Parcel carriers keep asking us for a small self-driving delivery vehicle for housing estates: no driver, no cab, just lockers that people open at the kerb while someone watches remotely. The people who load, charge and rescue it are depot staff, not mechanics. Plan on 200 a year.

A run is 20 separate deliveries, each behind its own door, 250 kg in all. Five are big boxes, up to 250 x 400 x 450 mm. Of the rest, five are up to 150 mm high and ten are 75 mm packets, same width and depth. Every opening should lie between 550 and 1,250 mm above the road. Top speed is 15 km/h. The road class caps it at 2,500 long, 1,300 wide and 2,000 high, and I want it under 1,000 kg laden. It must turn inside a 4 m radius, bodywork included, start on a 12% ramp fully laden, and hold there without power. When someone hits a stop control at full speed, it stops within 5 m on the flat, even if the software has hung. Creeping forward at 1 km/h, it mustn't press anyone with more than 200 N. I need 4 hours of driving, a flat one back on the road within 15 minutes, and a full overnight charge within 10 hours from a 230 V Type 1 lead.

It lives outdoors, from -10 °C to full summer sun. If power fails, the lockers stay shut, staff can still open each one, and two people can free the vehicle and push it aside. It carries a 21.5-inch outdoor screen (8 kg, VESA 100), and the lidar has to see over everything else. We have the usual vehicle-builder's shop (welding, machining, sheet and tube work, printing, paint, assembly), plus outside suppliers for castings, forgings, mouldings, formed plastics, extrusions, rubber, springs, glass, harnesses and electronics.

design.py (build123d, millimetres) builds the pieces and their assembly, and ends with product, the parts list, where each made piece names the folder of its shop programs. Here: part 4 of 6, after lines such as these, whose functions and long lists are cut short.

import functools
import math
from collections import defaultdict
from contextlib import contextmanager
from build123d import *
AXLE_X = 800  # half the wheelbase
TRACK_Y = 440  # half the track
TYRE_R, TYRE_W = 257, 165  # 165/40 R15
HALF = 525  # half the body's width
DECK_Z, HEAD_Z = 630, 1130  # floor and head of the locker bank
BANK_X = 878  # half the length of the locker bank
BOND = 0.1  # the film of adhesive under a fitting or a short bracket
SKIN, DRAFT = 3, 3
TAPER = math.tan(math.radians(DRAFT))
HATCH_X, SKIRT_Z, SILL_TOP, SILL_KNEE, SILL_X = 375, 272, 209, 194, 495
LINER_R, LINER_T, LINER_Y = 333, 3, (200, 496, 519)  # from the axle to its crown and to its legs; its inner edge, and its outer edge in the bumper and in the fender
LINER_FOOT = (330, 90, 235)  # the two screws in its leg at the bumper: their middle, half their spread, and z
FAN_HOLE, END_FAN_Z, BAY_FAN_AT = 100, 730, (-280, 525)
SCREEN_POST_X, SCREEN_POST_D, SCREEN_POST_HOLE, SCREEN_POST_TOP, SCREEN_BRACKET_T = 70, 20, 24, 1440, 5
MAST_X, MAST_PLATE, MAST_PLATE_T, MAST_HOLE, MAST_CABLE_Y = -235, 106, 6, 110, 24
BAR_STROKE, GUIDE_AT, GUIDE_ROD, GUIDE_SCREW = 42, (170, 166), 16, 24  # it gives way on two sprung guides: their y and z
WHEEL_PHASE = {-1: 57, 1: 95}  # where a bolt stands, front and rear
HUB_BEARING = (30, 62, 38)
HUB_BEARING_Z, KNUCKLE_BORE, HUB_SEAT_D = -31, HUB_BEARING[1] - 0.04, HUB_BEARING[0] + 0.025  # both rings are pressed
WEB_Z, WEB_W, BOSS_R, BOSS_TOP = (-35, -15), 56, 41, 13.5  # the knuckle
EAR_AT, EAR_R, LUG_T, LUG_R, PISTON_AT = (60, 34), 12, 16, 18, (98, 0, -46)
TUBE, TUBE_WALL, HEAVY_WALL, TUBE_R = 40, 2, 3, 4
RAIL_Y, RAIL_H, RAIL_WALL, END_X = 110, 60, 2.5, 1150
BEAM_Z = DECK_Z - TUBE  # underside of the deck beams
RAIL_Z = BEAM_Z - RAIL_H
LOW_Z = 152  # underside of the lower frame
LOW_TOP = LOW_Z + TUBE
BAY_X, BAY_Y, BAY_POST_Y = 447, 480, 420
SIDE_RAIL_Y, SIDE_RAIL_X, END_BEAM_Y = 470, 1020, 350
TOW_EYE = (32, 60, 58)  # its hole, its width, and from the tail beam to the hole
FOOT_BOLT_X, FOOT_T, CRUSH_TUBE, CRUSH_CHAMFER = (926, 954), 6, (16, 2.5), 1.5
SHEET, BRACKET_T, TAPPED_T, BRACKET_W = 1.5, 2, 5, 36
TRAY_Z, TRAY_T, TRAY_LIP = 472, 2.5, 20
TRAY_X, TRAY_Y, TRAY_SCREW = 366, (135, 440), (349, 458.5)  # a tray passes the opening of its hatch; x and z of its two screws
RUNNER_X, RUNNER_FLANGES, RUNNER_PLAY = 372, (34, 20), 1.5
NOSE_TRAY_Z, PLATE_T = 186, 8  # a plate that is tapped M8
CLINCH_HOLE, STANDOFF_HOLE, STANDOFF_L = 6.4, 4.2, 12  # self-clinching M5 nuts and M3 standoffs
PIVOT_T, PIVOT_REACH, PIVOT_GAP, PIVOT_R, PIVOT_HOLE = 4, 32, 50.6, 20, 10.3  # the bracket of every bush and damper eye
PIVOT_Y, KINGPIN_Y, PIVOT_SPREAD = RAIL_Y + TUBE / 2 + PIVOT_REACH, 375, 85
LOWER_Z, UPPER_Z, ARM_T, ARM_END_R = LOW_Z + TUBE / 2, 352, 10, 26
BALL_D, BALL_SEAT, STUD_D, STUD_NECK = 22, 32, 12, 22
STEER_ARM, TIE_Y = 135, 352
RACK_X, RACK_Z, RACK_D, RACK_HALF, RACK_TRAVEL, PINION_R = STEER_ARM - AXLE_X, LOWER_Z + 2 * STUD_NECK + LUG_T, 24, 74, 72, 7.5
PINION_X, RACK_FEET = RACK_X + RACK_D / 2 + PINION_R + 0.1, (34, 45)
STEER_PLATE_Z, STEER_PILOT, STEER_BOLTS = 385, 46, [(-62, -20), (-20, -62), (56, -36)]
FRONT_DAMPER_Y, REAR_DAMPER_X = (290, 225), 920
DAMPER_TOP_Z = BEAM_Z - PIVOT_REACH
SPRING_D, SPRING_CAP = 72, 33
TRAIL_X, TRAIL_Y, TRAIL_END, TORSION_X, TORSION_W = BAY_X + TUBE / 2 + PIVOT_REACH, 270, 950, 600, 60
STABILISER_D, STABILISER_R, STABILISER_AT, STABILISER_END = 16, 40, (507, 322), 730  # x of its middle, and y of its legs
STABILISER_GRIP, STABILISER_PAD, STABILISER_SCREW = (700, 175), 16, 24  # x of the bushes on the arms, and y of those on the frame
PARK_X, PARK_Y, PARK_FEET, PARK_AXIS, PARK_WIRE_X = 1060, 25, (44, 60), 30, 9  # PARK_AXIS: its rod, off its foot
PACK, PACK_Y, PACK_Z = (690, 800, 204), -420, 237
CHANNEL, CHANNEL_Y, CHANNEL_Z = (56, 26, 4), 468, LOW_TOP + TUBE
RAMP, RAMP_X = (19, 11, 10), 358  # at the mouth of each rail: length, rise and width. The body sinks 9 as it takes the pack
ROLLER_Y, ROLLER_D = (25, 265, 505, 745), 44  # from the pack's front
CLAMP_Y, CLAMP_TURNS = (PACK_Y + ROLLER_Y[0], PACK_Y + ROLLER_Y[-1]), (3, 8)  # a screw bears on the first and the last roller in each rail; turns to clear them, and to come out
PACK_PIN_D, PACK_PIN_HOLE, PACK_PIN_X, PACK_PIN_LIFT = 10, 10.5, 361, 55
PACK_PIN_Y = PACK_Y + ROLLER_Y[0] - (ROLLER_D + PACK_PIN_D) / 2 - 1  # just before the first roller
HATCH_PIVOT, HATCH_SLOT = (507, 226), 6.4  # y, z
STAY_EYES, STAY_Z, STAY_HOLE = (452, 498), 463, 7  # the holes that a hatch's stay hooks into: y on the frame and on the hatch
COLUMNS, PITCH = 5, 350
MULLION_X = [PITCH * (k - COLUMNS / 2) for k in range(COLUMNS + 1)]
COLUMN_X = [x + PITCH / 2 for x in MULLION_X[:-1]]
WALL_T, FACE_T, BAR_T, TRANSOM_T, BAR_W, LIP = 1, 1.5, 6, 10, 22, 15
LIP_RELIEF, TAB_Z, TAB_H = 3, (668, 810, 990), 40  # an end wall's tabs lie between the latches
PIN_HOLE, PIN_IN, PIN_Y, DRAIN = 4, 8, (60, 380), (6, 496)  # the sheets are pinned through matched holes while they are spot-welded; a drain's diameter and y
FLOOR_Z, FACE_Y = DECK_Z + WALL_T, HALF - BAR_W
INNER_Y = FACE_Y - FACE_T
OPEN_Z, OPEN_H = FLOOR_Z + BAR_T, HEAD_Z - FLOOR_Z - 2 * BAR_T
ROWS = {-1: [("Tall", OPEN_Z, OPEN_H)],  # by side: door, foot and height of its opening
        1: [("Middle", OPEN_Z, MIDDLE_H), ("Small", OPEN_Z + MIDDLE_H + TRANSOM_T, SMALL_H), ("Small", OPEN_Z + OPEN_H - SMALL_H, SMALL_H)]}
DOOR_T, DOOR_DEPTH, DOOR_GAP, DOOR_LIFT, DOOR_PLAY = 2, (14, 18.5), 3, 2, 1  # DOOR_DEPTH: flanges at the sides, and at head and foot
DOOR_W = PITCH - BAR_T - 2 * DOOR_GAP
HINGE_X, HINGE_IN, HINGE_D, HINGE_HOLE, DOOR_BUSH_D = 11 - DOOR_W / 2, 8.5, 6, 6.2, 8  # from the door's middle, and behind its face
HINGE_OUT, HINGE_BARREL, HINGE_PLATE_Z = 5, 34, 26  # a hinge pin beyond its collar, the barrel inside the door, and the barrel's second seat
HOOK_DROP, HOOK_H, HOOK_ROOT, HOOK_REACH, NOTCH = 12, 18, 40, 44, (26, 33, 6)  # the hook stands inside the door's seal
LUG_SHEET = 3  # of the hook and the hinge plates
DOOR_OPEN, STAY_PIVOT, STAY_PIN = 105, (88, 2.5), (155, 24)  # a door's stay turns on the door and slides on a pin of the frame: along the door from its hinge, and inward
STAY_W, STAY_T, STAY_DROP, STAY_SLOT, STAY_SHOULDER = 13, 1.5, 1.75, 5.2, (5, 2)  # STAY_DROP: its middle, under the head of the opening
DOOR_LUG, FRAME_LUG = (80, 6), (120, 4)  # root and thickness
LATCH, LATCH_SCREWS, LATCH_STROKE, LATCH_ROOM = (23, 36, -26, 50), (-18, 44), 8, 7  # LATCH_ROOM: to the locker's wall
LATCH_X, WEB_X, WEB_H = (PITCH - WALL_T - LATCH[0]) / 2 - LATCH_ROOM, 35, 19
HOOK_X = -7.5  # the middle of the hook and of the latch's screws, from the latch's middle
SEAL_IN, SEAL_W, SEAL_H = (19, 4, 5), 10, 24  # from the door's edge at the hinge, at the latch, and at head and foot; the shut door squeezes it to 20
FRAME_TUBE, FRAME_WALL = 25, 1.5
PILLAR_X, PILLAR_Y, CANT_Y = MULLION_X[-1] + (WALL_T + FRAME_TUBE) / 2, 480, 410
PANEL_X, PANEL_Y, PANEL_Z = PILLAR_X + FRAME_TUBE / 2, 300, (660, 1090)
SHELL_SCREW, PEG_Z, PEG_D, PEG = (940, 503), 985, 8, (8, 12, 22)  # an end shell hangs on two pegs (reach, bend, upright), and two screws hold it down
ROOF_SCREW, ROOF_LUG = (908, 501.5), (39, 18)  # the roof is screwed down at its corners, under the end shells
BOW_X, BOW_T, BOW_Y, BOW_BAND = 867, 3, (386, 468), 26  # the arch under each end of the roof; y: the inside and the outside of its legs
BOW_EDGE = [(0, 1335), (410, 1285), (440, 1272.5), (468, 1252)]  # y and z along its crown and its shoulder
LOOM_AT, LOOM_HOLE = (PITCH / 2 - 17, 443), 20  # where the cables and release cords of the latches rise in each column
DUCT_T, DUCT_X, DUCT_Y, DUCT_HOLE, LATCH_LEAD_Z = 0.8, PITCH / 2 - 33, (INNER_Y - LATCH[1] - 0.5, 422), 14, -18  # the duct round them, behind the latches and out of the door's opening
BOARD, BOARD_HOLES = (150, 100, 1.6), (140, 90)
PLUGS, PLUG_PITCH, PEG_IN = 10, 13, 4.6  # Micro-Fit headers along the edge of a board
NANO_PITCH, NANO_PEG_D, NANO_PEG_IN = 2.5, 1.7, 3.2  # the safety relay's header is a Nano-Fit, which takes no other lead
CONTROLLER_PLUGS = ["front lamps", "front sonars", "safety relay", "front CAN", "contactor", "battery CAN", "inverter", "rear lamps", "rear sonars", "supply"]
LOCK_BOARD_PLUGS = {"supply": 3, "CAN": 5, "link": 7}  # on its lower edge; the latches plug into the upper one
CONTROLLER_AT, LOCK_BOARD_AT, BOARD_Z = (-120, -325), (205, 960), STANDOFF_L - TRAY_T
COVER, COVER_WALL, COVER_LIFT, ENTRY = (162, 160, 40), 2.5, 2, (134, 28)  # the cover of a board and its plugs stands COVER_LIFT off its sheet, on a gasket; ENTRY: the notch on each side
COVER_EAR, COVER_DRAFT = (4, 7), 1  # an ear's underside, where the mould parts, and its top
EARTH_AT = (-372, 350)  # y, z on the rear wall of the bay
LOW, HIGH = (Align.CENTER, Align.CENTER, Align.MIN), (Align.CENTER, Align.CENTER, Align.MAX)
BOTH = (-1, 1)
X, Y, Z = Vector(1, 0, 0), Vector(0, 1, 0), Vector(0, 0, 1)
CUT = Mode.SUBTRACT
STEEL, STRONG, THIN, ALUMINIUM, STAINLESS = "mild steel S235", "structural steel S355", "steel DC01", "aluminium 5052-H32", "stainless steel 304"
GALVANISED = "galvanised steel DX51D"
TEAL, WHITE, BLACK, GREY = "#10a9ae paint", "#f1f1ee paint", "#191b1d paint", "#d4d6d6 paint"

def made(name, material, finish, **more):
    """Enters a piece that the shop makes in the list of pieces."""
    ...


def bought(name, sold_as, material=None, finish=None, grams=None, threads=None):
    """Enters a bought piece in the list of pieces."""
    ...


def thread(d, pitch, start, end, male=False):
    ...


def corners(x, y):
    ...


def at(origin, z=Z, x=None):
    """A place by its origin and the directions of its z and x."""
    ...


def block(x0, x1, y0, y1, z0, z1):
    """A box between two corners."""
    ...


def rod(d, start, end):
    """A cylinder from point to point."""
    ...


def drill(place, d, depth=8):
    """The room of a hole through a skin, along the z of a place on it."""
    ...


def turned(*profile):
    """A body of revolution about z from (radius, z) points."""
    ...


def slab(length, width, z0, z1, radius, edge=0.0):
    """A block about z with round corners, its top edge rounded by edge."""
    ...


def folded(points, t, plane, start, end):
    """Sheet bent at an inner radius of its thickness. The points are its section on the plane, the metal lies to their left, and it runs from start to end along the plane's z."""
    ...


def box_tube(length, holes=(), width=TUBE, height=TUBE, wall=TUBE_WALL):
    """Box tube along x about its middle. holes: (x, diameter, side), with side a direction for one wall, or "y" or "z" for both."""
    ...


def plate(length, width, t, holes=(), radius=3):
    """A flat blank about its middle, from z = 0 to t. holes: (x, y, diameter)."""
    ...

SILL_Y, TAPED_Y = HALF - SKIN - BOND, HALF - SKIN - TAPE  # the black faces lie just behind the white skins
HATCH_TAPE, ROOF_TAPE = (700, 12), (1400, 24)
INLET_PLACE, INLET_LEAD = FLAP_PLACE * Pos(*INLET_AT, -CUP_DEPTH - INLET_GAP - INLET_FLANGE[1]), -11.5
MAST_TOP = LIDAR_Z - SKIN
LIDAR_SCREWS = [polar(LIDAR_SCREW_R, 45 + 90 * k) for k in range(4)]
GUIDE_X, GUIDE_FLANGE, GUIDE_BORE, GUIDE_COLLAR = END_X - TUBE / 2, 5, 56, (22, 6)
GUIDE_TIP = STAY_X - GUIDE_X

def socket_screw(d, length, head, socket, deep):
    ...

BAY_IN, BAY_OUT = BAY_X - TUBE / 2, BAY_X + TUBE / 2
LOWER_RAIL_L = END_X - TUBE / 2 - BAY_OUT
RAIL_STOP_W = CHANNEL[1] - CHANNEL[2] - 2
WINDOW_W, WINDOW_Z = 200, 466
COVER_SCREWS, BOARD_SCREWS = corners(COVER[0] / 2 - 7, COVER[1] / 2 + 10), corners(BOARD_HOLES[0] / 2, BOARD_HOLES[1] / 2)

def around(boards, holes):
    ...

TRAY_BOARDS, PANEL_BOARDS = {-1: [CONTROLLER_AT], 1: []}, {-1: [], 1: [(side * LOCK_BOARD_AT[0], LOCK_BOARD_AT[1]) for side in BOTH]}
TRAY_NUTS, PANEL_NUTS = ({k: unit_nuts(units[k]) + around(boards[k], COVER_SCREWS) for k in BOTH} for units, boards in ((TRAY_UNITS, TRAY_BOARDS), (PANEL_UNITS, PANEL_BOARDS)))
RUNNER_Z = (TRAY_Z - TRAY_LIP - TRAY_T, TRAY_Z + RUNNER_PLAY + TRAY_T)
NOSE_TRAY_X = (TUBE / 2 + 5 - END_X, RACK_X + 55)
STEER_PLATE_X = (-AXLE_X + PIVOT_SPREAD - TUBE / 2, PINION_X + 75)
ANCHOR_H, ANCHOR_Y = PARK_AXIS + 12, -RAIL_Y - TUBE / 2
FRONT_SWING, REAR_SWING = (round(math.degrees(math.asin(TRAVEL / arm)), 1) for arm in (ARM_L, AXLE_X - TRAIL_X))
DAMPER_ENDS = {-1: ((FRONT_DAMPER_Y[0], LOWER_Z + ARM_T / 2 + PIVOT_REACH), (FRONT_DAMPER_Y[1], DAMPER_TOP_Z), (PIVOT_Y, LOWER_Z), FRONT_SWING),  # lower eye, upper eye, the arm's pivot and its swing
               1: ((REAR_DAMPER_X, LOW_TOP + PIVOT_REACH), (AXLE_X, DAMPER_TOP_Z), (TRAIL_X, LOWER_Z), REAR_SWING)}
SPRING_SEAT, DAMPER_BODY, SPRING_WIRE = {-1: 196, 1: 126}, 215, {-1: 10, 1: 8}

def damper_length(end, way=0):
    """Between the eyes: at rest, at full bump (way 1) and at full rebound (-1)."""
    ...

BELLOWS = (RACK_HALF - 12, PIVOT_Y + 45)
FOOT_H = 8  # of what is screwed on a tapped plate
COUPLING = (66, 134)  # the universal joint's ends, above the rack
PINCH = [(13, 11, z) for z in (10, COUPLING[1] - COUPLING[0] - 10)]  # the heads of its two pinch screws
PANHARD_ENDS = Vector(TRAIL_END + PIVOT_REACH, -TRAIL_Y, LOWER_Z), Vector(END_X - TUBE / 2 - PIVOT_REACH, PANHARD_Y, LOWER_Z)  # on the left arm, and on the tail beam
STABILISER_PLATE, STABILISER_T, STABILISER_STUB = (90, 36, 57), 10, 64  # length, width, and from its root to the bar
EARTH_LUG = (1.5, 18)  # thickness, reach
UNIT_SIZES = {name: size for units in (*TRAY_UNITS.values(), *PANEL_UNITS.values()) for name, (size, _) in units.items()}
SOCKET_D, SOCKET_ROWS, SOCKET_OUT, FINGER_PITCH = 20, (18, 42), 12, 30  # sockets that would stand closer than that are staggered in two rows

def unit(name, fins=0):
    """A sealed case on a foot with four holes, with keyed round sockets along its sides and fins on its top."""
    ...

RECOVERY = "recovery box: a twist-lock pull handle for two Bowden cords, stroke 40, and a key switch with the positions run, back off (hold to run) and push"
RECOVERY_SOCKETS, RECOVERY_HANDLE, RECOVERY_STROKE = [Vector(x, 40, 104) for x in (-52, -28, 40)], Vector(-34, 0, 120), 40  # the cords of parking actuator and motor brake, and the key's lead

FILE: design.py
@bought("Recovery box", RECOVERY, "aluminium", "#e8c818 paint", 620)
def make_recovery_box():
    """Behind the service hatch. Its handle draws off the spring brake and frees the parking brake, without power, and stays out."""
    height, grip = UNIT_SIZES["Recovery box"][2], RECOVERY_HANDLE
    with BuildPart() as box:
        add(unit("Recovery box"))
        add([rod(12, mouth, mouth - Y * (SOCKET_OUT + 1)) for mouth in RECOVERY_SOCKETS])
        add(Pos(40, 0) * turned((0, height), (14, height), (14, height + 4), (11, height + 6), (0, height + 6)))
        add(block(39, 41, -4, 4, height, height + 6), mode=CUT)  # the keyway
        add([rod(10.06, grip, grip - Z * 20), rod(16.1, grip - Z * 20, grip - Z * (26 + RECOVERY_STROKE))], mode=CUT)
    return box.part


@bought("Recovery handle", RECOVERY, "steel", "#b81818 plastic", 90)
def make_recovery_handle():
    tail = -20 - RECOVERY_STROKE
    with BuildPart() as handle:
        add(turned((0, tail - 6), (8, tail - 6), (8, tail), (5, tail), (5, 28), (0, 28)))
        add(rod(16, (-35, 0, 28), (35, 0, 28)))
    return handle.part


@bought("Charger", "isolated on-board charger 230 V to 72 V, 2 kW, IP67, forced-air cooled, fused on both sides, with CAN, J1772 pilot, drive-away contact and a fan outlet", "aluminium", "aluminium", 4600)
def make_charger():
    return unit("Charger", 16)


@bought("Computer", "sealed driving computer 12 V 120 W, forced-air cooled, with camera inputs, Ethernet switch, two CAN ports, audio amplifier and a fan outlet", "aluminium", "black anodised aluminium", 6200)
def make_computer():
    return unit("Computer", 20)


@bought("Router", "LTE router with remote-control receiver, 12 V 8 W", "aluminium", "dark grey paint", 450)
def make_router():
    return unit("Router")


@bought("Navigation unit", "satellite receiver with inertial unit, 12 V 5 W", "aluminium", "#27509a paint", 550)
def make_navigation_unit():
    return unit("Navigation unit")


def plug_x(k):
    return (k - (PLUGS - 1) / 2) * PLUG_PITCH


def bare_board(lower_plugs=(), nano_plugs=()):
    """A board with its screw holes, and a hole for each peg of its plugs' headers."""
    pegs = [(plug_x(k), edge * (BOARD[1] / 2 - PEG_IN), 3) for edge, row in ((1, range(PLUGS)), (-1, lower_plugs)) for k in row if k not in nano_plugs]
    pegs += [(plug_x(k) + side * NANO_PITCH, BOARD[1] / 2 - NANO_PEG_IN, NANO_PEG_D) for k in nano_plugs for side in BOTH]
    return plate(*BOARD, [(x, y, 3.2) for x, y in BOARD_SCREWS] + pegs, 0)


@made("Controller board", "FR4", "green")
def make_controller_board():
    return bare_board(nano_plugs=[CONTROLLER_PLUGS.index("safety relay")])


@made("Lock board", "FR4", "green")
def make_lock_board():
    return bare_board(LOCK_BOARD_PLUGS.values())


def cover_outside():
    length, width, height = COVER
    with BuildPart() as body:
        with BuildSketch(Plane.XY.offset(COVER_EAR[0])) as rim:
            RectangleRounded(length, width, 6)
        extrude(rim.sketch, amount=height - COVER_EAR[0], taper=COVER_DRAFT)
        fillet(body.edges().group_by(Axis.Z)[-1], COVER_WALL + 1)
        extrude(rim.sketch, amount=COVER_LIFT - COVER_EAR[0])
    return body.part


@made("Controller cover", "PC-ABS", "grey plastic")
def make_controller_cover():
    """Each of the three boards has one. It shuts in the plugs too, and stands on its four ears with its rim on a gasket."""
    length, width, height = COVER
    with BuildPart() as room:
        with BuildSketch(Plane.XY.offset(COVER_LIFT)):
            RectangleRounded(length - 2 * COVER_WALL, width - 2 * COVER_WALL, 3.5)
        extrude(amount=height - COVER_WALL - COVER_LIFT, taper=COVER_DRAFT)
        fillet(room.edges().group_by(Axis.Z)[-1], 1)
    with BuildPart() as cover:
        add(cover_outside())
        for x, y in COVER_SCREWS:
            add(Pos(x, y - math.copysign(8, y)) * slab(10, 28, *COVER_EAR, 2))  # an ear, which bridges the gasket
            with Locations((x, y)):
                Cone(4.6, 4.8, COVER_EAR[0], align=LOW)
                Cylinder(2.75, COVER_EAR[1], align=LOW, mode=CUT)
        add(room.part, mode=CUT)
        with BuildSketch(Plane.XZ):
            Trapezoid(*ENTRY, 90 - COVER_DRAFT, align=(Align.CENTER, Align.MIN))
        extrude(amount=width, both=True, mode=CUT)
    return cover.part


@bought("Cover gasket", "self-adhesive closed-cell EPDM foam strip 7 x 3, joined to a frame 167 x 165", "foam", "black rubber", 3)
def make_cover_gasket():
    length, width, _ = COVER
    with BuildPart() as gasket:
        with BuildSketch():
            RectangleRounded(length + 4.5, width + 4.5, 8)
            RectangleRounded(length - 9.5, width - 9.5, 1.5, mode=CUT)
        extrude(amount=COVER_LIFT + 1)  # drawn at its free height
    return gasket.part


PLUG_Z = BOARD_Z + BOARD[2] + 4


@bought("Cable entry", "slit cable entry strip 134 x 26, ten ways with membranes, for cables of 3 to 7 mm, IP65", "rubber EPDM", "black rubber", 22)
def make_cable_entry():  # the membranes that close round the cables, and shut the spare ways, are left out
    with BuildPart() as strip:
        add(block(-ENTRY[0] / 2, ENTRY[0] / 2, -3.5, 3.5, COVER_LIFT + 1, ENTRY[1] + 0.5))
        add([rod(7, (plug_x(k), -4, PLUG_Z), (plug_x(k), 4, PLUG_Z)) for k in range(PLUGS)], mode=CUT)
    return strip.part


# ======================================================================== The locker body

WALL_H = HEAD_Z - WALL_T - FLOOR_Z
BOX_X = MULLION_X[-1] + WALL_T / 2
OPENINGS = {kind: high for rows in ROWS.values() for kind, _, high in rows}


def hook_z(foot, high):
    return foot + high / 2 - HOOK_DROP


def loom_holes(side):
    """Where the latch cables of one side pass the ceiling."""
    return [(-side * (x + LOOM_AT[0]), side * LOOM_AT[1]) for x in COLUMN_X]


# The carcass is of galvanised sheet, so that it needs no paint where the powder doesn't reach. Each upright sheet is a shallow pan whose lips lap the next sheet.
SPINE_LIP, SPINE_PINS = 1600, [(end * COLUMN_X[-1], -PIN_IN) for end in BOTH]
END_PIN_Y = [side * PIN_Y[1] for side in BOTH]
CARCASS_PINS = [(x, y, PIN_HOLE) for x, y in (*SPINE_PINS, *[(end * (MULLION_X[-1] - PIN_IN), y) for end in BOTH for y in END_PIN_Y],
                                              *[(-side * (x + PIN_IN), side * y) for side in BOTH for x in MULLION_X[1:-1] for y in PIN_Y])]


def pin_holes(points):
    return [rod(PIN_HOLE, (x, y, 0), (x, y, WALL_H)) for x, y in points]


@made("Locker floor", GALVANISED, GREY)
def make_locker_floor():
    return plate(2 * BOX_X, 2 * HALF, WALL_T, CARCASS_PINS + [(x, side * DRAIN[1], DRAIN[0]) for x in COLUMN_X for side in BOTH], 0)


@made("Locker ceiling", GALVANISED, GREY)
def make_locker_ceiling():
    return plate(2 * BOX_X, 2 * INNER_Y, WALL_T, CARCASS_PINS + [(x, y, LOOM_HOLE) for side in BOTH for x, y in loom_holes(side)], 0)


@made("Locker spine", GALVANISED, GREY)
def make_locker_spine():
    x, y = BOX_X - WALL_T, WALL_T / 2
    with BuildPart() as spine:
        add(folded([(-LIP, 0), (y, 0), (y, WALL_H), (-LIP, WALL_H)], WALL_T, Plane.YZ, -SPINE_LIP / 2, SPINE_LIP / 2))
        add(folded([(x, -LIP), (x, y), (-x, y), (-x, -LIP)], WALL_T, Plane.XY, LIP_RELIEF, WALL_H - LIP_RELIEF))
        add(pin_holes(SPINE_PINS), mode=CUT)
    return spine.part


def wall_lips(start, end):
    """A wall on x = 0 with lips toward +x at its head and foot."""
    return folded([(LIP, WALL_H), (-WALL_T / 2, WALL_H), (-WALL_T / 2, 0), (LIP, 0)], WALL_T, Plane.XZ, start, end)


def wall_flanges(back, front, low, top):
    """The same with flanges on its upright edges."""
    return folded([(LIP, back), (-WALL_T / 2, back), (-WALL_T / 2, front), (LIP, front)], WALL_T, Plane.XY, low, top)


@made("End wall", GALVANISED, GREY)
def make_end_wall():
    with BuildPart() as wall:
        add(wall_lips(LIP_RELIEF - INNER_Y, INNER_Y - LIP_RELIEF))
        add([wall_flanges(INNER_Y, -INNER_Y, z - FLOOR_Z - TAB_H / 2, z - FLOOR_Z + TAB_H / 2) for z in TAB_Z])
        add(pin_holes([(PIN_IN, y) for y in END_PIN_Y]), mode=CUT)
        add(block(-WALL_T, LIP, LOOM_AT[1] - LIP, LOOM_AT[1] + LIP, WALL_H - LIP_RELIEF, WALL_H), mode=CUT)  # for the grommet over its duct
    return wall.part


@made("Divider", GALVANISED, GREY)
def make_divider():
    """Its flanges lie on the hinge's side, away from the latches."""
    with BuildPart() as divider:
        add(wall_lips(LIP + LIP_RELIEF, INNER_Y - LIP_RELIEF))
        add(wall_flanges(-WALL_T / 2, -INNER_Y, LIP_RELIEF, WALL_H - LIP_RELIEF))
        add(pin_holes([(PIN_IN, -y) for y in PIN_Y]), mode=CUT)
    return divider.part


@made("Shelf", GALVANISED, GREY)
def make_shelf():
    """It drains over its front and back edges, and is notched round the duct."""
    x, (front, back), play = (PITCH - WALL_T) / 2, DUCT_Y, 0.3
    with BuildPart() as shelf:
        add(folded([(x, -LIP), (x, 0), (-x, 0), (-x, -LIP)], WALL_T, Plane.XZ, LIP_RELIEF, INNER_Y - LIP_RELIEF))
        add(block(DUCT_X - play, x, -front - play, DUCT_T + play - back, -LIP, 0), mode=CUT)
        add(block(x - LIP_RELIEF, x, -back, LIP + play - back, -LIP, 0), mode=CUT)
    return shelf.part


def duct(side):
    """It is spot-welded to the wall behind the latches of a column, from floor to ceiling. Each latch covers the hole that its cable and cord go through."""
    wall, inside, (front, back) = (PITCH - WALL_T) / 2, DUCT_X + DUCT_T, DUCT_Y
    with BuildPart() as channel:
        add(folded([(wall, DUCT_T - front), (inside, DUCT_T - front), (inside, -back), (wall, -back), (wall, LIP - back)], DUCT_T, Plane.XY, FLOOR_Z + LIP_RELIEF, FLOOR_Z + WALL_H - LIP_RELIEF))
        add([drill(at((LOOM_AT[0], -front, hook_z(foot, high) + LATCH_LEAD_Z), Y), DUCT_HOLE) for _, foot, high in ROWS[side]], mode=CUT)
    return channel.part


@made("Left duct", GALVANISED, GREY)
def make_left_duct():
    return duct(-1)


@made("Right duct", GALVANISED, GREY)
def make_right_duct():
    return duct(1)


def face_frame(side):
    """The sheet behind the doors of one side, as seen from outside. The gaps round the doors end on it, and the seals press on it; the hooks' slots and the latches' screws lie inside the seals."""
    with BuildPart() as frame:
        with BuildSketch():
            with Locations((0, FLOOR_Z)):
                Rectangle(2 * BANK_X, HEAD_Z - FLOOR_Z, align=(Align.CENTER, Align.MIN))
            for _, foot, high in ROWS[side]:
                with Locations(*[(x, foot + high / 2) for x in COLUMN_X]):
                    RectangleRounded(PITCH - 2 * WEB_X, high - 2 * WEB_H, 6, mode=CUT)
                with Locations(*[(x + LATCH_X + HOOK_X, hook_z(foot, high)) for x in COLUMN_X]):
                    with Locations((0.8, 0)):  # the hook's tip swings outward
                        RectangleRounded(8, HOOK_H + 4, 1, mode=CUT)
                    with Locations(*[(0, z) for z in LATCH_SCREWS]):
                        Circle(2.25, mode=CUT)
        extrude(amount=FACE_T)
    return frame.part


@made("Left face frame", GALVANISED, GREY)
def make_left_face_frame():
    return face_frame(-1)


@made("Right face frame", GALVANISED, GREY)
def make_right_face_frame():
    return face_frame(1)


def door_bar(length, columns=(), t=BAR_T):
    """Flat bar on edge between the doors, with holes for their hinge pins."""
    return plate(length, BAR_W, t, [(x + HINGE_X, HINGE_IN - BAR_W / 2, HINGE_HOLE) for x in columns], 0)


@made("Long bar", STEEL, GREY)
def make_long_bar():
    return door_bar(2 * BANK_X, COLUMN_X)


@made("Mullion", STEEL, GREY)
def make_mullion():
    return door_bar(OPEN_H)


@made("Transom", STEEL, GREY)
def make_transom():
    return door_bar(PITCH - BAR_T, [0], TRANSOM_T)


def door_height(kind):
    return OPENINGS[kind] - 2 * DOOR_LIFT - DOOR_PLAY


def door(kind):
    """A folded pan about the middle of its face, y inward."""
    x, z, bend, (side, head) = DOOR_W / 2, door_height(kind) / 2, 2 * DOOR_T, DOOR_DEPTH
    with BuildPart() as pan:
        add(folded([(-x, side), (-x, 0), (x, 0), (x, side)], DOOR_T, Plane.XY, bend - z, z - bend))
        add(folded([(head, z), (0, z), (0, -z), (head, -z)], DOOR_T, Plane.YZ, bend - x, x - bend))
        add(rod(DOOR_BUSH_D, (HINGE_X, HINGE_IN, -z), (HINGE_X, HINGE_IN, z)), mode=CUT)
        add(drill(Pos(HINGE_X, HINGE_IN, z) * Pos(STAY_PIVOT), STAY_SHOULDER[0]), mode=CUT)  # for the key of the stay's screw
    return pan.part


@made("Door hook", ALUMINIUM, TEAL)
def make_door_hook():
    """It is TIG-welded on the back of a door, 19 from the edge, where no blade in the door's gap reaches it or the latch."""
    low, neck, (near, far, deep) = (DOOR_PLAY - HOOK_H) / 2, DOOR_DEPTH[0], NOTCH
    top = low + HOOK_H
    with BuildPart() as hook:
        with BuildSketch(Plane.YZ):
            Polygon((DOOR_T, -HOOK_ROOT / 2), (2 * DOOR_T, -HOOK_ROOT / 2), (neck, low), (HOOK_REACH, low), (HOOK_REACH, top - 8), (far + 3, top), (far, top), (far, top - deep),
                    (near, top - deep), (near, top), (neck, top), (2 * DOOR_T, HOOK_ROOT / 2), (DOOR_T, HOOK_ROOT / 2), align=None)
        extrude(amount=LUG_SHEET / 2, both=True)
    return hook.part


@made("Hinge plate", ALUMINIUM, TEAL)
def make_hinge_plate():
    """About the hinge. TIG-welded in the door's corner, it holds the inner end of a hinge barrel, so that the flange isn't prised."""
    side, face, inner, back = DOOR_T - DOOR_W / 2 - HINGE_X, DOOR_T - HINGE_IN, 7, 7.5
    with BuildPart() as seat:
        with BuildSketch():
            Polygon((side, face + DOOR_T), (side + DOOR_T, face), (inner, face), (inner, back), (side, back), align=None)
            Circle(DOOR_BUSH_D / 2, mode=CUT)
        extrude(amount=LUG_SHEET / 2, both=True)
    return seat.part


STAY_WAY = Vector(STAY_PIN) - Vector(STAY_PIVOT)
STAY_REACH = (Vector(STAY_PIN) - Vector(STAY_PIVOT).rotate(Axis.Z, -DOOR_OPEN)).length


@made("Door stay", STAINLESS, "stainless steel")
def make_door_stay():
    """The end of its slot stops the door 12 degrees short of the mullion, on a lever of 62: 100 N at the door's edge put 530 N on it."""
    shut = STAY_WAY.length - 3
    with BuildPart() as link:
        with BuildSketch():
            SlotCenterPoint((STAY_REACH / 2, 0), (0, 0), STAY_W)
            SlotCenterPoint(((shut + STAY_REACH) / 2, 0), (shut, 0), STAY_SLOT, mode=CUT)
            Circle(STAY_SLOT / 2, mode=CUT)
        extrude(amount=STAY_T / 2, both=True)
    return link.part


def stay_lug(root, t, reach):
    """About its screw. Its long root is welded to a sheet, reach away, and spreads the stay's pull."""
    tip = 7
    with BuildPart() as lug:
        with BuildSketch():
            Polygon((-root / 2, -reach), (root / 2, -reach), (root / 2, 4 - reach), (tip, tip), (-tip, tip), (-root / 2, 4 - reach), align=None)
            Circle(2, mode=CUT)
        extrude(amount=t)
    return lug.part


@made("Door lug", ALUMINIUM, TEAL)
def make_door_lug():
    return stay_lug(*DOOR_LUG, HINGE_IN + STAY_PIVOT[1] - DOOR_T)


@made("Frame lug", STEEL, GREY)
def make_frame_lug():
    return stay_lug(*FRAME_LUG, HINGE_IN + STAY_PIN[1] - BAR_W - FACE_T)


@bought("Stay screw", "low-head shoulder screw M4 x 6, shoulder 5 x 2, head 9 x 1.5", "stainless steel 304", "stainless steel", 1.6, [thread(4, 0.7, (0, 0, 0), (0, 0, -6), male=True)])
def make_stay_screw():
    r, high = STAY_SHOULDER[0] / 2, STAY_SHOULDER[1]
    return socket_screw(4, 6, [(r, 0), (r, high), (4.5, high), (4.5, high + 1), (4, high + 1.5), (0, high + 1.5)], 2.5, 1.6)


def door_seal(kind):
    hinge, latch, head = SEAL_IN
    wide, high = DOOR_W - hinge - latch, door_height(kind) - 2 * head
    with BuildPart() as seal:
        with BuildSketch(Plane.XZ.offset(-DOOR_T)):
            with Locations(((hinge - latch) / 2, 0)):
                RectangleRounded(wide, high, SEAL_W + 4)
                RectangleRounded(wide - 2 * SEAL_W, high - 2 * SEAL_W, 4, mode=CUT)
        extrude(amount=-SEAL_H)  # drawn at its free height
    return seal.part


@made("Tall door", ALUMINIUM, TEAL)
def make_tall_door():
    return door("Tall")


@made("Middle door", ALUMINIUM, TEAL)
def make_middle_door():
    return door("Middle")


@made("Small door", ALUMINIUM, TEAL)
def make_small_door():
    return door("Small")


@bought("Tall seal", "self-adhesive hollow EPDM door seal 10 x 24, joined to a frame 315 x 472", "rubber EPDM", "black rubber", 110)
def make_tall_seal():
    return door_seal("Tall")


@bought("Middle seal", "self-adhesive hollow EPDM door seal 10 x 24, joined to a frame 315 x 196", "rubber EPDM", "black rubber", 70)
def make_middle_seal():
    return door_seal("Middle")


@bought("Small seal", "self-adhesive hollow EPDM door seal 10 x 24, joined to a frame 315 x 113", "rubber EPDM", "black rubber", 55)
def make_small_seal():
    return door_seal("Small")


HINGE_BOLT = "press-in spring hinge bolt, stainless pin 6 in a bronze barrel 8 x 34, collar 12 x 2, travel 6"


@bought("Door bush", HINGE_BOLT, "phosphor bronze", "bronze", 7)
def make_door_bush():
    """With the door open and its stay unscrewed, a pick in its slot draws the pin back, and that door alone comes off."""
    r, seat = HINGE_D / 2 + 0.05, (DOOR_BUSH_D + 0.05) / 2
    with BuildPart() as barrel:
        add(turned((0, -HINGE_BARREL), (seat - 0.4, -HINGE_BARREL), (seat, 1.5 - HINGE_BARREL), (seat, 0), (6, 0), (6, DOOR_LIFT), (r, DOOR_LIFT), (r, 1 - HINGE_BARREL), (0, 1 - HINGE_BARREL)))
        add(block(-1.25, 1.25, 0, DOOR_BUSH_D, -18, -8), mode=CUT)
    return barrel.part


@bought("Hinge pin", HINGE_BOLT, "stainless steel 304", "stainless steel", 5)
def make_hinge_pin():  # its spring is left out
    r, tip = HINGE_D / 2, DOOR_LIFT + HINGE_OUT
    return turned((0, -15), (r, -15), (r, -11), (r - 1, -11), (r - 1, -9), (r, -9), (r, tip - 0.7), (r - 0.7, tip), (0, tip))


# A tall door's seal and the ejector put up to 130 N on the hook, so the bolt takes 60 N to lift.
LOCKER_LATCH = "weatherproof locker latch with gear motor and cam, 12 V 0.8 A, lifts 80 N, locked without power, with face gasket, door switch, ejector and a release for a Bowden cord"
LATCH_BOLT = (HOOK_X - 3, 1, NOTCH[0] - BAR_W - FACE_T + 0.5, NOTCH[1] - BAR_W - FACE_T - 0.3, HOOK_H / 2 - NOTCH[2] + 0.5, 30)


@bought("Latch", LOCKER_LATCH, "steel", "zinc steel", 180, [thread(4, 0.7, (HOOK_X, 0, z), (HOOK_X, 10, z)) for z in LATCH_SCREWS])
def make_latch():
    """Level with the hook, on the back of the face frame, y inward."""
    (wide, deep, low, top), (x0, x1, y0, y1, z0, z1) = LATCH, LATCH_BOLT
    with BuildPart() as case:
        add(block(-wide / 2, wide / 2, 0, deep, low, top))
        add(block(HOOK_X - 3, HOOK_X + 4.5, 0, HOOK_REACH - BAR_W, -HOOK_H / 2 - 1.5, HOOK_H / 2 + 1.5), mode=CUT)
        add(block(x0 - 0.05, x1 + 0.05, y0 - 0.05, y1 + 0.05, z0, z1 + LATCH_STROKE), mode=CUT)
        add([rod(4, (HOOK_X, 0, z), (HOOK_X, 10, z)) for z in LATCH_SCREWS], mode=CUT)
    return case.part


@bought("Latch bolt", LOCKER_LATCH, "steel", "steel", 18)
def make_latch_bolt():
    with BuildPart() as bolt:
        add(block(*LATCH_BOLT))
        chamfer(bolt.edges().filter_by(Axis.X).group_by(Axis.Z)[0].sort_by(Axis.Y)[0], 4)  # the hook lifts it as the door shuts
    return bolt.part


@bought("Grommet", "membrane grommet with a coned lip, for a 20 mm hole in a 1 mm panel, bore 16", "rubber EPDM", "black rubber", 1.8)
def make_grommet():  # the membrane that closes round the cables is left out
    r = LOOM_HOLE / 2
    return turned((r - 2, 2), (r + 1.5, 2), (r + 2, 1.2), (r + 2, 0), (r, 0), (r, -WALL_T), (r + 0.7, -WALL_T), (r - 1, -WALL_T - 2.5), (r - 2, -WALL_T - 2.5))


# ---- The upper frame
def frame_tube(length):
    return box_tube(length, (), FRAME_TUBE, FRAME_TUBE, FRAME_WALL)


PILLAR_Z = (DECK_Z + FOOT_T, HEAD_Z)
FRAME_TOP = HEAD_Z + FRAME_TUBE


@made("Pillar", STEEL, GREY)
def make_pillar():
    return frame_tube(PILLAR_Z[1] - PILLAR_Z[0])


@made("Pillar foot", STEEL, GREY)
def make_pillar_foot():
    """About the middle of the side rail. Its ear stands out over the wheel arch, for the screw of an end shell."""
    end, half, (ear_x, ear_y) = FOOT_BOLT_X[1] + 14, 26, (SHELL_SCREW[0], SHELL_SCREW[1] - SIDE_RAIL_Y)
    with BuildPart() as foot:
        with BuildSketch(Plane.XY.offset(-FOOT_T / 2)) as outline:
            Polygon((BOX_X, -half), (end, -half), (end, ear_y + 9), (ear_x - 20, ear_y + 9), (ear_x - 20, half), (BOX_X, half), align=None)
            fillet(outline.vertices(), 3)
            with Locations(*[(x, 0) for x in FOOT_BOLT_X]):
                Circle(5.5, mode=CUT)
            with Locations((ear_x, ear_y)):
                Circle(3.5, mode=CUT)
        extrude(amount=FOOT_T)
    return foot.part


@made("Shell peg", STEEL, GREY)
def make_shell_peg():
    reach, bend, high = PEG
    with BuildPart() as peg:
        with BuildLine(Plane.XZ) as path:
            Line((0, 0), (reach, 0))
            TangentArc((reach, 0), (reach + bend, bend), tangent=(1, 0))
            Line((reach + bend, bend), (reach + bend, bend + high))
        with BuildSketch(Plane.YZ):
            Circle(PEG_D / 2)
        sweep(path=path.wire())
        chamfer([peg.edges().sort_by(Axis.X)[0], peg.edges().sort_by(Axis.Z)[-1]], 1)
    return peg.part


@made("End rail", STEEL, GREY)
def make_end_rail():
    return frame_tube(2 * PILLAR_Y - FRAME_TUBE)


@made("End bow", STEEL, GREY)
def make_end_bow():
    return frame_tube(2 * PILLAR_Y + FRAME_TUBE)


@made("Cant rail", STEEL, GREY)
def make_cant_rail():
    return frame_tube(2 * BOX_X)


@made("Mast bow", STEEL, GREY)
def make_mast_bow():
    return frame_tube(2 * CANT_Y - FRAME_TUBE)


@made("Mast", STEEL, GREY)
def make_mast():
    return frame_tube(MAST_TOP - MAST_PLATE_T - FRAME_TOP)


@made("Mast plate", STEEL, GREY)
def make_mast_plate():
    with BuildPart() as top:
        Cylinder(MAST_PLATE / 2, MAST_PLATE_T, align=LOW)
        with Locations(*LIDAR_SCREWS):
            Cylinder(2, MAST_PLATE_T, align=LOW, mode=CUT)
        with Locations((0, MAST_CABLE_Y + 3)):
            Cylinder(8, MAST_PLATE_T, align=LOW, mode=CUT)
    return top.part


SCREEN_POST_L, SCREEN_POST_TAP = SCREEN_POST_TOP - FRAME_TOP, 18


@made("Screen post", STEEL, GREY)
def make_screen_post():
    r, top = SCREEN_POST_D / 2, SCREEN_POST_L
    return turned((0, 0), (r, 0), (r, top), (4, top), (4, top - SCREEN_POST_TAP), (3.4, top - SCREEN_POST_TAP), (3.4, top - SCREEN_POST_TAP - 4), (0, top - SCREEN_POST_TAP - 6))


@made("Roof lug", STEEL, GREY)
def make_roof_lug():
    with BuildPart() as lug:  # about its screw
        add(Pos((ROOF_LUG[1] - ROOF_LUG[0]) / 2, 0) * plate(*ROOF_LUG, TAPPED_T, radius=2))
        Cylinder(2.5, TAPPED_T, align=LOW, mode=CUT)
    return lug.part


@made("Roof bow", STEEL, GREY)
def make_roof_bow():
    """It stands on the cant rails and carries the end of the roof. The looms pass under it."""
    crown, knee, shoulder, tip = BOW_EDGE
    inner, outer = BOW_Y
    with BuildPart() as bow:
        with BuildSketch(Plane.YZ.offset(BOW_X)):
            with BuildLine():
                ThreePointArc((-knee[0], knee[1]), crown, knee)
                spring = knee[1] - BOW_BAND
                ThreePointArc((-inner, spring), (0, crown[1] - BOW_BAND), (inner, spring))
                for side in BOTH:
                    ThreePointArc(*[(side * y, z) for y, z in (knee, shoulder, tip)])
                    Polyline((side * outer, tip[1]), (side * outer, tip[1] - BOW_BAND), (side * (CANT_Y + FRAME_TUBE / 2), FRAME_TOP), (side * inner, FRAME_TOP), (side * inner, spring))
            make_face()
        extrude(amount=BOW_T)
    return bow.part


@made("Cant strip", THIN, GREY)
def make_cant_strip():
    """A channel that is taped in the roof and lies on the head of the lockers. Its two tongues are screwed to the lugs."""
    (x, y), bonded, high, inner, half = ROOF_SCREW, ROOF_TAPE[0] / 2, 30, 472, BOX_X - 6
    with BuildPart() as strip:
        add(folded([(high * TAPER - TAPED_Y, high), (-TAPED_Y, 0), (-inner, 0), (-inner, 18)], SHEET, Plane.YZ, -half, half))
        start = 2 * SHEET / math.tan(math.radians(45 - DRAFT / 2)) - TAPED_Y  # where the bend begins
        add([block(end * bonded, end * BANK_X, -HALF, start, -1, 2 * high) for end in BOTH], mode=CUT)
        add(Pos(0, -y) * plate(2 * x + 16, 16, SHEET, [(end * x, 0, 7) for end in BOTH]))
    return strip.part


PANEL_MIDDLE = sum(PANEL_Z) / 2


def end_panel(end):
    holes = [(*hole, CLINCH_HOLE) for hole in PANEL_NUTS[end]] + [(*hole, STANDOFF_HOLE) for hole in around(PANEL_BOARDS[end], BOARD_SCREWS)]
    return plate(2 * PANEL_Y, PANEL_Z[1] - PANEL_Z[0] + FRAME_TUBE - 8, TRAY_T, [(y, z - PANEL_MIDDLE, d) for y, z, d in holes], 6)


@made("Computer panel", STEEL, GREY)
def make_computer_panel():
    return end_panel(-1)


@made("Lock panel", STEEL, GREY)
def make_lock_panel():
    return end_panel(1)


# ======================================================================== The plan of assembly: where each copy sits, what holds it, and how it comes

PLACES, BODIES = defaultdict(list), defaultdict(list, frame=[])
JOINS, JOINTS, STOPS, LOOPS, COUPLES, SPRINGS, BENDS, DRIVES, CABLES = ([] for _ in range(9))
BENCHES = [[]]  # the order of assembly, and the groups that are being built aside
HOME, HALF_TURN = Location(), Rot(0, 0, 180)
TURNS = {-1: HOME, 1: HALF_TURN}  # by side, for what is drawn at -y
ENDS = {1: HOME, -1: HALF_TURN}  # by end, for what is drawn at +x
SIDE, END = {-1: "left", 1: "right"}, {-1: "front", 1: "rear"}


def put(piece, place, body="frame", **joins):
    """Adds a copy and gives its name. joins: weld, glue, press or clamp, with the copy or copies that it is joined to."""
    PLACES[piece].append(place)
    name = f"{piece}-{len(PLACES[piece])}"
    BODIES[body].append(name)
    for kind, others in joins.items():
        JOINS.extend([name, other, kind] for other in ([others] if isinstance(others, str) else others))
    return name

def step(copies, way=Z, travel=100):
    """One step of the order: the copies come from that way, or along a list of moves from their place outward."""
    move = {"path": [list(v) for v in way]} if isinstance(way, list) else {"from": list(way), "travel": travel}
    BENCHES[-1].append({"put": [copies] if isinstance(copies, str) else list(copies), **move})
    return copies


def fit(piece, place, way=Z, travel=100, body="frame", **joins):
    return step(put(piece, place, body, **joins), way, travel)


def held_aside(copies, by):
    """Sprung bolts are drawn back for the last step."""
    BENCHES[-1][-1].setdefault("aside", {}).update({copy: list(by) for copy in copies})


def outward(place):
    return place.z_axis.direction


def insert(piece, places, travel, body="frame", **joins):
    """Screws and fittings, each along the z of its place."""
    names = [put(piece, place, body, **joins) for place in places]
    ways = defaultdict(list)
    for name, place in zip(names, places):
        ways[tuple(round(v, 6) for v in outward(place))].append(name)
    for way, copies in ways.items():
        step(copies, way, travel)
    return names


@contextmanager
def group(name):
    """What is fitted inside is built on a bench of its own."""
    BENCHES.append([])
    yield
    steps = BENCHES.pop()
    BENCHES[-1].append({"group": name, "steps": steps})


@contextmanager
def aside(name, way=Z, travel=100):
    """A group, which then comes from that way."""
    with group(name):
        yield
    step("@" + name, way, travel)


def joint(name, kind, on, moves, origin, axis, limits=None, **more):
    JOINTS.append({"name": name, "type": kind, "on": on, "moves": moves, "at": list(origin), "axis": list(axis), **({"range": list(limits)} if limits else {}), **more})


def spot(place, point):
    """A point of a piece, in the robot's frame."""
    return (place * Pos(point)).position


# ---- The chassis, welded in a jig from the bottom up. Its sheets are stitch-welded and their seams sealed
def along_x(x, y, z):
    return Pos(x, y, z)


def along_y(x, z):
    return Pos(x, 0, z) * Rot(0, 0, 90)


def upright(x, y, z0, z1, face=X):
    return at((x, y, (z0 + z1) / 2), face, Z)


def pivot_bracket(centre, bolt, opening, body="frame", **joins):
    return fit("Pivot bracket", at(centre, opening, bolt), opening, 60, body, **joins)


def pivot_bolt(centre, way, body="frame"):
    """The bolt and nut through a bracket; its head lies toward way."""
    grip = PIVOT_GAP / 2 + PIVOT_T
    insert("Bolt M10x80", [at(Vector(centre) + way * grip, way)], 85, body)
    insert("Nut M10", [at(Vector(centre) - way * grip, -way)], 25, body)


def clinch(sheet, face, nuts, boards):
    """The nuts and the standoffs of boards that are pressed into a sheet from behind, before it is built in."""
    insert("Clinch nut", [face * at((x, y, -TRAY_T), -Z) for x, y in nuts], 10, press=sheet)
    for board in boards:
        step([put("Standoff", face * Pos(x, y, -TRAY_T), press=sheet) for x, y in around([board], BOARD_SCREWS)], -outward(face), 20)


bay_beams = {end: fit("Bay beam", along_y(end * BAY_X, LOWER_Z)) for end in BOTH}
sill_tubes = {side: fit("Sill tube", along_x(0, side * BAY_Y, LOWER_Z), weld=bay_beams.values()) for side in BOTH}
fit("Bay floor", Pos(0, 0, LOW_Z - SHEET), -Z, weld=bay_beams.values())
lower_rails = {side: fit("Lower rail", along_x(-BAY_OUT - LOWER_RAIL_L / 2, side * RAIL_Y, LOWER_Z), weld=bay_beams[-1]) for side in BOTH}
lower_beams = {-1: fit("Nose beam", along_y(-END_X, LOWER_Z), weld=lower_rails.values())}
fit("Nose tray", Pos(sum(NOSE_TRAY_X) / 2, 0, NOSE_TRAY_Z - PLATE_T), weld=lower_rails.values())
bosses = {}
for end in BOTH:
    bearer, middle = fit("Bearer", along_y(end * PACK_PIN_X, LOW_TOP + TUBE / 2), weld=sill_tubes.values()), CHANNEL_Z + CHANNEL[0] / 2
    rail = fit("Battery rail", Pos(end * HATCH_X, 0, middle) * ENDS[-end], weld=bearer)
    fit("Rail ramp", at((end * RAMP_X + RAMP[2] / 2, -CHANNEL_Y, LOW_TOP), -X, -Y), -Y, 50, weld=[sill_tubes[-1], rail])
    rail_stop = fit("Rail stop", at((end * (HATCH_X - CHANNEL[2] - RAIL_STOP_W / 2), PACK_Y + ROLLER_Y[-1] + ROLLER_D / 2, middle), Y, X), X * -end, 40, weld=rail)
    for y in (PACK_PIN_Y, *CLAMP_Y):
        bosses[end, y] = fit("Bolt boss", Pos(end * PACK_PIN_X, y, CHANNEL_Z + CHANNEL[0]), weld=rail)
    for side in BOTH:
        fit("Hatch lug", at((end * (HATCH_X + PLATE_T / 2), side * HATCH_PIVOT[0], HATCH_PIVOT[1]), X * -side, Y * -side) * Pos(0, 0, -PLATE_T / 2), weld=sill_tubes[side])
fit("Socket bracket", HOME, weld=sill_tubes[1])
bay_posts = {(end, side): fit("Bay post", upright(end * BAY_X, side * BAY_POST_Y, LOW_TOP, BEAM_Z, X * end), weld=bay_beams[end]) for end in BOTH for side in BOTH}
fit("Inlet bracket", INLET_PLACE, -Y, 50, weld=bay_posts[1, -1])
WALL_PLACES, bay_walls = {end: at((end * BAY_X, 0, 0), X * end, Y * end) for end in BOTH}, {}  # x across, y up
for end, place in WALL_PLACES.items():
    with aside(f"{END[end]} bay wall", X * end, 30):
        bay_walls[end] = fit("Bay wall", place * Pos(0, LOW_TOP), weld=[bay_beams[end], *[bay_posts[end, side] for side in BOTH]])
        if end > 0:
            insert("Clinch nut", [place * Pos(*EARTH_AT, SHEET)], 10, press=bay_walls[end])
    stubs = [fit("Runner stub", along_x(end * (RUNNER_X + BAY_IN) / 2, side * BAY_POST_Y, sum(RUNNER_Z) / 2), X * -end, 30, weld=bay_posts[end, side]) for side in BOTH]
    runner = fit("Tray runner", ENDS[end] * Pos(RUNNER_X, 0), X * -end, 50, weld=stubs)
    for side, stub in zip(BOTH, stubs):
        fit("Stay eye", at((end * (RUNNER_X + 1), side * STAY_EYES[0], STAY_Z), X * end, Y), Y * side, 30, weld=stub)
        fit("Tray stop", at((end * TRAY_SCREW[0], side * TRAY_Y[1], TRAY_SCREW[1]), Y * -side, X), Y * side, 30, weld=runner)
posts = {(k, side): fit("Post", upright(k * PIVOT_SPREAD - AXLE_X, side * RAIL_Y, LOW_TOP, RAIL_Z), weld=lower_rails[side]) for k in BOTH for side in BOTH}
fit("Steering plate", Pos(sum(STEER_PLATE_X) / 2, 0, STEER_PLATE_Z - PLATE_T), Z, 250, weld=[posts[1, side] for side in BOTH])
nose_posts = {side: fit("Post", upright(-END_X, side * RAIL_Y, LOW_TOP, RAIL_Z), weld=lower_beams[-1]) for side in BOTH}
rails = {side: fit("Main rail", along_x(0, side * RAIL_Y, RAIL_Z + RAIL_H / 2), weld=[posts[-1, side], posts[1, side], nose_posts[side]]) for side in BOTH}
tail_posts = [fit("Post", upright(END_X, side * RAIL_Y, LOW_TOP, RAIL_Z), -Z, weld=rails[side]) for side in BOTH]
lower_beams[1] = fit("Lower end beam", along_y(END_X, LOWER_Z), -Z, weld=tail_posts)
pivot_bracket(PANHARD_ENDS[1], Z, -X, weld=lower_beams[1])
fit("Tow eye", Pos(END_X + TOW_EYE[2], 0, LOW_Z - FOOT_T), -Z, 50, weld=lower_beams[1])
for end, turn in ENDS.items():
    insert("Liner bracket", [turn * Pos(AXLE_X + LINER_R, side * LINER_FOOT[0], LOW_TOP) for side in BOTH], 50, weld=lower_beams[end])
pivot_bracket((TRAIL_X, 0, LOWER_Z), Y, X, weld=bay_beams[1])
FRAME_GRIPS = [Pos(STABILISER_AT[0], side * STABILISER_GRIP[1], LOW_TOP) for side in BOTH]
for place in FRAME_GRIPS:
    stub = fit("Stabiliser stub", along_x(BAY_OUT + STABILISER_STUB / 2, place.position.Y, LOWER_Z), X, 50, weld=bay_beams[1])
    fit("Stabiliser plate", place, Z, 50, weld=[bay_beams[1], stub])
parking_plate = fit("Parking plate", Pos(PARK_X, 0, RAIL_Z - PLATE_T), -Z, weld=rails.values())
fit("Cable anchor", at((PARK_X, ANCHOR_Y + PLATE_T, RAIL_Z - PLATE_T - ANCHOR_H / 2), -Y, X), -Z, weld=parking_plate)
deck = BEAM_Z + TUBE / 2
beams = [fit("Deck beam", along_y(0, deck), weld=rails.values())]
axle_beams = {}
for end in BOTH:
    beams.append(fit("Deck beam", along_y(end * BAY_X, deck), weld=[*rails.values(), bay_posts[end, -1], bay_posts[end, 1]]))
    axle_beams[end] = fit("Axle beam", along_y(end * AXLE_X, deck), weld=rails.values())
    fit("Upper end beam", along_y(end * END_X, deck), weld=rails.values())
KEEPERS = {}
for side, turn in TURNS.items():
    side_rail = fit("Side rail", along_x(0, side * SIDE_RAIL_Y, deck), weld=[*beams, *axle_beams.values()])
    insert("Crush tube", [Pos(end * x, side * SIDE_RAIL_Y, BEAM_Z) for end in BOTH for x in FOOT_BOLT_X], 50, weld=side_rail)
    KEEPERS[side] = fit("Hatch keeper", turn, Y * side, weld=side_rail)
    for k in BOTH:
        pivot_bracket((k * PIVOT_SPREAD - AXLE_X, side * PIVOT_Y, LOWER_Z), X, Y * side, weld=lower_rails[side])
        pivot_bracket((k * PIVOT_SPREAD - AXLE_X, side * PIVOT_Y, UPPER_Z), X, Y * side, weld=posts[k, side])
    pivot_bracket((-AXLE_X, side * FRONT_DAMPER_Y[1], DAMPER_TOP_Z), X, -Z, weld=axle_beams[-1])
    pivot_bracket((AXLE_X, side * TRAIL_Y, DAMPER_TOP_Z), Y, -Z, weld=axle_beams[1])
BAY_FAN_PLACES = {end: place * Pos(*BAY_FAN_AT, SHEET + BOND) for end, place in WALL_PLACES.items()}  # the front one blows in, the rear one out
for end, wall in bay_walls.items():
    fit("Edge trim", WALL_PLACES[end] * Pos(0, WINDOW_Z), Z, 20, glue=wall)
    fit("Vent fan", BAY_FAN_PLACES[end], [X * end * 70, Z * 200], glue=wall)
EARTH_PLACE = WALL_PLACES[1] * at((*EARTH_AT, 0), -Z, X)
fit("Earth lug", EARTH_PLACE, -X, 30)
insert("Screw M5x10", [EARTH_PLACE * Pos(0, 0, EARTH_LUG[0])], 15)
GUIDE_PLACES = [at((-GUIDE_X, side * GUIDE_AT[0], GUIDE_AT[1]), -X, Y) for side in BOTH]
guides = [step([put("Guide case", place), put("Guide rod", place, "contact bar")], [X * (GUIDE_TIP + 2), Z * 100]) for place in GUIDE_PLACES]
insert("Tapping screw", [place * at((way * GUIDE_SCREW, 0, -GUIDE_FLANGE), -Z) for place in GUIDE_PLACES for way in BOTH], 20)

# ---- Front suspension
WHEEL_PLACES = {(end, side): at((end * AXLE_X, side * TRACK_Y, TYRE_R), Y * side, X) for end in BOTH for side in BOTH}


def press_bush(sleeve, place, body):
    step([put("Bush", place, body, press=sleeve), put("Bush tube", place)], outward(place), 60)


def coil_over(end, side, low, top, bolt, arm, way):
    """A damper between an arm and the frame, with its joints and its spring."""
    name, kind, place = f"{END[end]} {SIDE[side]} damper", END[end].title(), at(low, top - low, bolt)
    seat, cap = (spot(place, Z * z) for z in (SPRING_SEAT[end], damper_length(end) - SPRING_CAP))
    balls = [put("Rear damper ball", at(eye, bolt), carrier) for eye, carrier in ((low, arm), (top, "frame")) if end > 0]
    body, piston, spring = put(f"{kind} damper body", place, name), put(f"{kind} damper rod", place, name + " rod"), put(f"{kind} spring", place * Pos(0, 0, SPRING_SEAT[end]), name + " rod")
    step([body, piston, spring, *balls], way)
    pivot_bolt(low, bolt, arm)
    pivot_bolt(top, bolt)
    joint(name, "ball" if balls else "hinge", arm, name, low, outward(place) if balls else bolt)
    joint(name + " stroke", "slide", name, name + " rod", low, outward(place))
    LOOPS.append({"between": [name + " rod", "frame"], "at": list(top), "axis": list(bolt), **({"type": "ball"} if balls else {})})
    SPRINGS.append({"copy": spring, "from": [name, list(seat)], "to": [name + " rod", list(cap)]})
    return [body, piston]


def hang_wishbone(level, z, side):
    arm, place = f"{SIDE[side]} {level} wishbone", Pos(-AXLE_X, side * PIVOT_Y, z) * TURNS[-side]
    ball = Pos(-AXLE_X, side * KINGPIN_Y, z)
    with aside(arm, Y * side, 300):
        blank = fit(f"{level.title()} wishbone", place, body=arm)
        seats = [at((k * PIVOT_SPREAD - AXLE_X, side * PIVOT_Y, z), X * k) for k in BOTH]
        sleeves = [fit("Bush sleeve", seat, Y * -side, 50, arm, weld=blank) for seat in seats]
        if level == "lower":
            pivot_bracket((-AXLE_X, side * FRONT_DAMPER_Y[0], z + ARM_T / 2 + PIVOT_REACH), X, Z, arm, weld=blank)
        for sleeve, seat in zip(sleeves, seats):
            press_bush(sleeve, seat, arm)
        step([put("Ball joint socket", ball, arm, press=blank), put("Ball joint stud", ball, f"{SIDE[side]} knuckle")], -Z, 70)
    for k, seat in zip(BOTH, seats):
        pivot_bolt(seat.position, X * k)
    return arm


def fit_brake(end, side, carrier):
    """The disc on its hub, and the caliper over it."""
    place = WHEEL_PLACES[end, side]
    fit("Brake disc", place * Rot(0, 0, WHEEL_PHASE[end]), Y * side, 60, f"{END[end]} {SIDE[side]} wheel")
    fit("Caliper", place, X, 100, carrier)
    insert("Screw M10x30", [place * at((EAR_AT[0], k * EAR_AT[1], WEB_Z[0]), -Z) for k in BOTH], 35, carrier)


for side in BOTH:
    upright_body, wheel, place = f"{SIDE[side]} knuckle", f"front {SIDE[side]} wheel", WHEEL_PLACES[-1, side]
    lower = hang_wishbone("lower", LOWER_Z, side)
    joint(f"{SIDE[side]} front spring", "hinge", "frame", lower, (-AXLE_X, side * PIVOT_Y, LOWER_Z), X * side, (-FRONT_SWING, FRONT_SWING), holds_by="load")
    (low_y, low_z), (top_y, top_z) = DAMPER_ENDS[-1][:2]
    ends = coil_over(-1, side, Vector(-AXLE_X, side * low_y, low_z), Vector(-AXLE_X, side * top_y, top_z), X, lower, [Y * side * 45, X * -150, Y * side * 400])
    STOPS += [{"joint": f"{SIDE[side]} front spring", "at": k * FRONT_SWING, "between": ends} for k in BOTH]
    upper = hang_wishbone("upper", UPPER_Z, side)
    joint(upper, "hinge", "frame", upper, (-AXLE_X, side * PIVOT_Y, UPPER_Z), X * side)
    with aside(upright_body, [Z * 36, Y * side * 200]):
        casting = fit(f"{SIDE[side].title()} knuckle", place, body=upright_body)
        seat, turned_place = place * Pos(0, 0, HUB_BEARING_Z), place * Rot(0, 0, WHEEL_PHASE[-1])
        _, inner = step([put("Wheel bearing outer", seat, upright_body, press=casting), put("Wheel bearing inner", seat, wheel)], Y * side, 60)
        fit("Circlip", seat * Pos(0, 0, HUB_BEARING[2]), Y * side, 20, upright_body, snap=casting)
        fit("Front hub", turned_place, Y * side, 90, wheel, press=inner)
        insert("Hub nut", [seat * Rot(180, 0, 0)], 30, wheel)
        fit_brake(-1, side, upright_body)
    step([put("Nut M12", Pos(-AXLE_X, side * KINGPIN_Y, z + STUD_NECK + LUG_T), upright_body) for z in (LOWER_Z, UPPER_Z)], [Z * 20, X * -150, Y * side * 200])
    joint(f"{SIDE[side]} kingpin", "ball", lower, upright_body, (-AXLE_X, side * KINGPIN_Y, LOWER_Z), Z)
    LOOPS.append({"between": [upright_body, upper], "type": "ball", "at": [-AXLE_X, side * KINGPIN_Y, UPPER_Z], "axis": list(Z)})
    joint(wheel, "hinge", upright_body, wheel, place.position, -Y)

# ---- Steering
RACK_PLACE, STEER_PLACE = Pos(RACK_X, 0, RACK_Z), Pos(PINION_X, 0, STEER_PLATE_Z)
STEER_RATIO = math.radians(PINION_R)  # mm of rack a degree
STEER_LOCK = round(RACK_TRAVEL / STEER_RATIO)
gear = [put("Steering gear case", RACK_PLACE), put("Steering rack", RACK_PLACE, "rack"), put("Steering pinion", Pos(PINION_X, 0, RACK_Z), "steering shaft")]
for side in BOTH:
    tie, inner_ball, outer_ball = f"{SIDE[side]} tie rod", Vector(RACK_X, side * PIVOT_Y, RACK_Z), Vector(RACK_X, side * TIE_Y, RACK_Z)
    gear += [put("Tie rod", at(inner_ball, -Z, Y * side), tie), put("Tie rod stud", at(outer_ball, -Z), f"{SIDE[side]} knuckle"), put("Steering bellows", RACK_PLACE * at((0, 0, 0), Y * side))]
    BENDS.append([gear[-1], gear[1]])
    SPRINGS.append({"copy": gear[-1], "from": ["frame", [RACK_X, side * BELLOWS[0], RACK_Z]], "to": [tie, [RACK_X, side * BELLOWS[1], RACK_Z]]})
    joint(tie, "ball", "rack", tie, inner_ball, Y * side)
    LOOPS.append({"between": [tie, f"{SIDE[side]} knuckle"], "type": "ball", "at": list(outer_ball), "axis": list(Z)})
step(gear, [Z * 40, X * 110, Y * -900])
insert("Screw M8x16", [Pos(RACK_X + x, y, NOSE_TRAY_Z + FOOT_H) for x, y in corners(*RACK_FEET)], 20)
for side in BOTH:
    insert("Nut M12", [at((RACK_X, side * TIE_Y, RACK_Z - STUD_NECK - LUG_T), -Z)], 20, f"{SIDE[side]} knuckle")
coupling = fit("Universal joint", Pos(PINION_X, 0, RACK_Z + COUPLING[0]), Z, 350, "steering shaft", clamp=gear[2])
motor = step([put("Steering motor", STEER_PLACE), put("Steering shaft", STEER_PLACE, "steering shaft", clamp=coupling)], Z, 300)
insert("Screw M8x16", [STEER_PLACE * Pos(x, y, FOOT_H) for x, y in STEER_BOLTS], 20)
insert("Screw M6x20", [at(Vector(PINION_X, 0, RACK_Z + COUPLING[0]) + head, Y) for head in PINCH], 30, "steering shaft")
joint("steering", "hinge", "frame", "steering shaft", STEER_PLACE.position, Z, (-STEER_LOCK, STEER_LOCK))
joint("rack", "slide", "frame", "rack", RACK_PLACE.position, -Y)
COUPLES.append({"follows": "rack", "drive": "steering", "ratio": STEER_RATIO, "between": [gear[1], gear[2]], "unit": True})
DRIVES.append({"joint": "steering", "by": motor, "rated": 30, "peak": 55, "speed": 400})
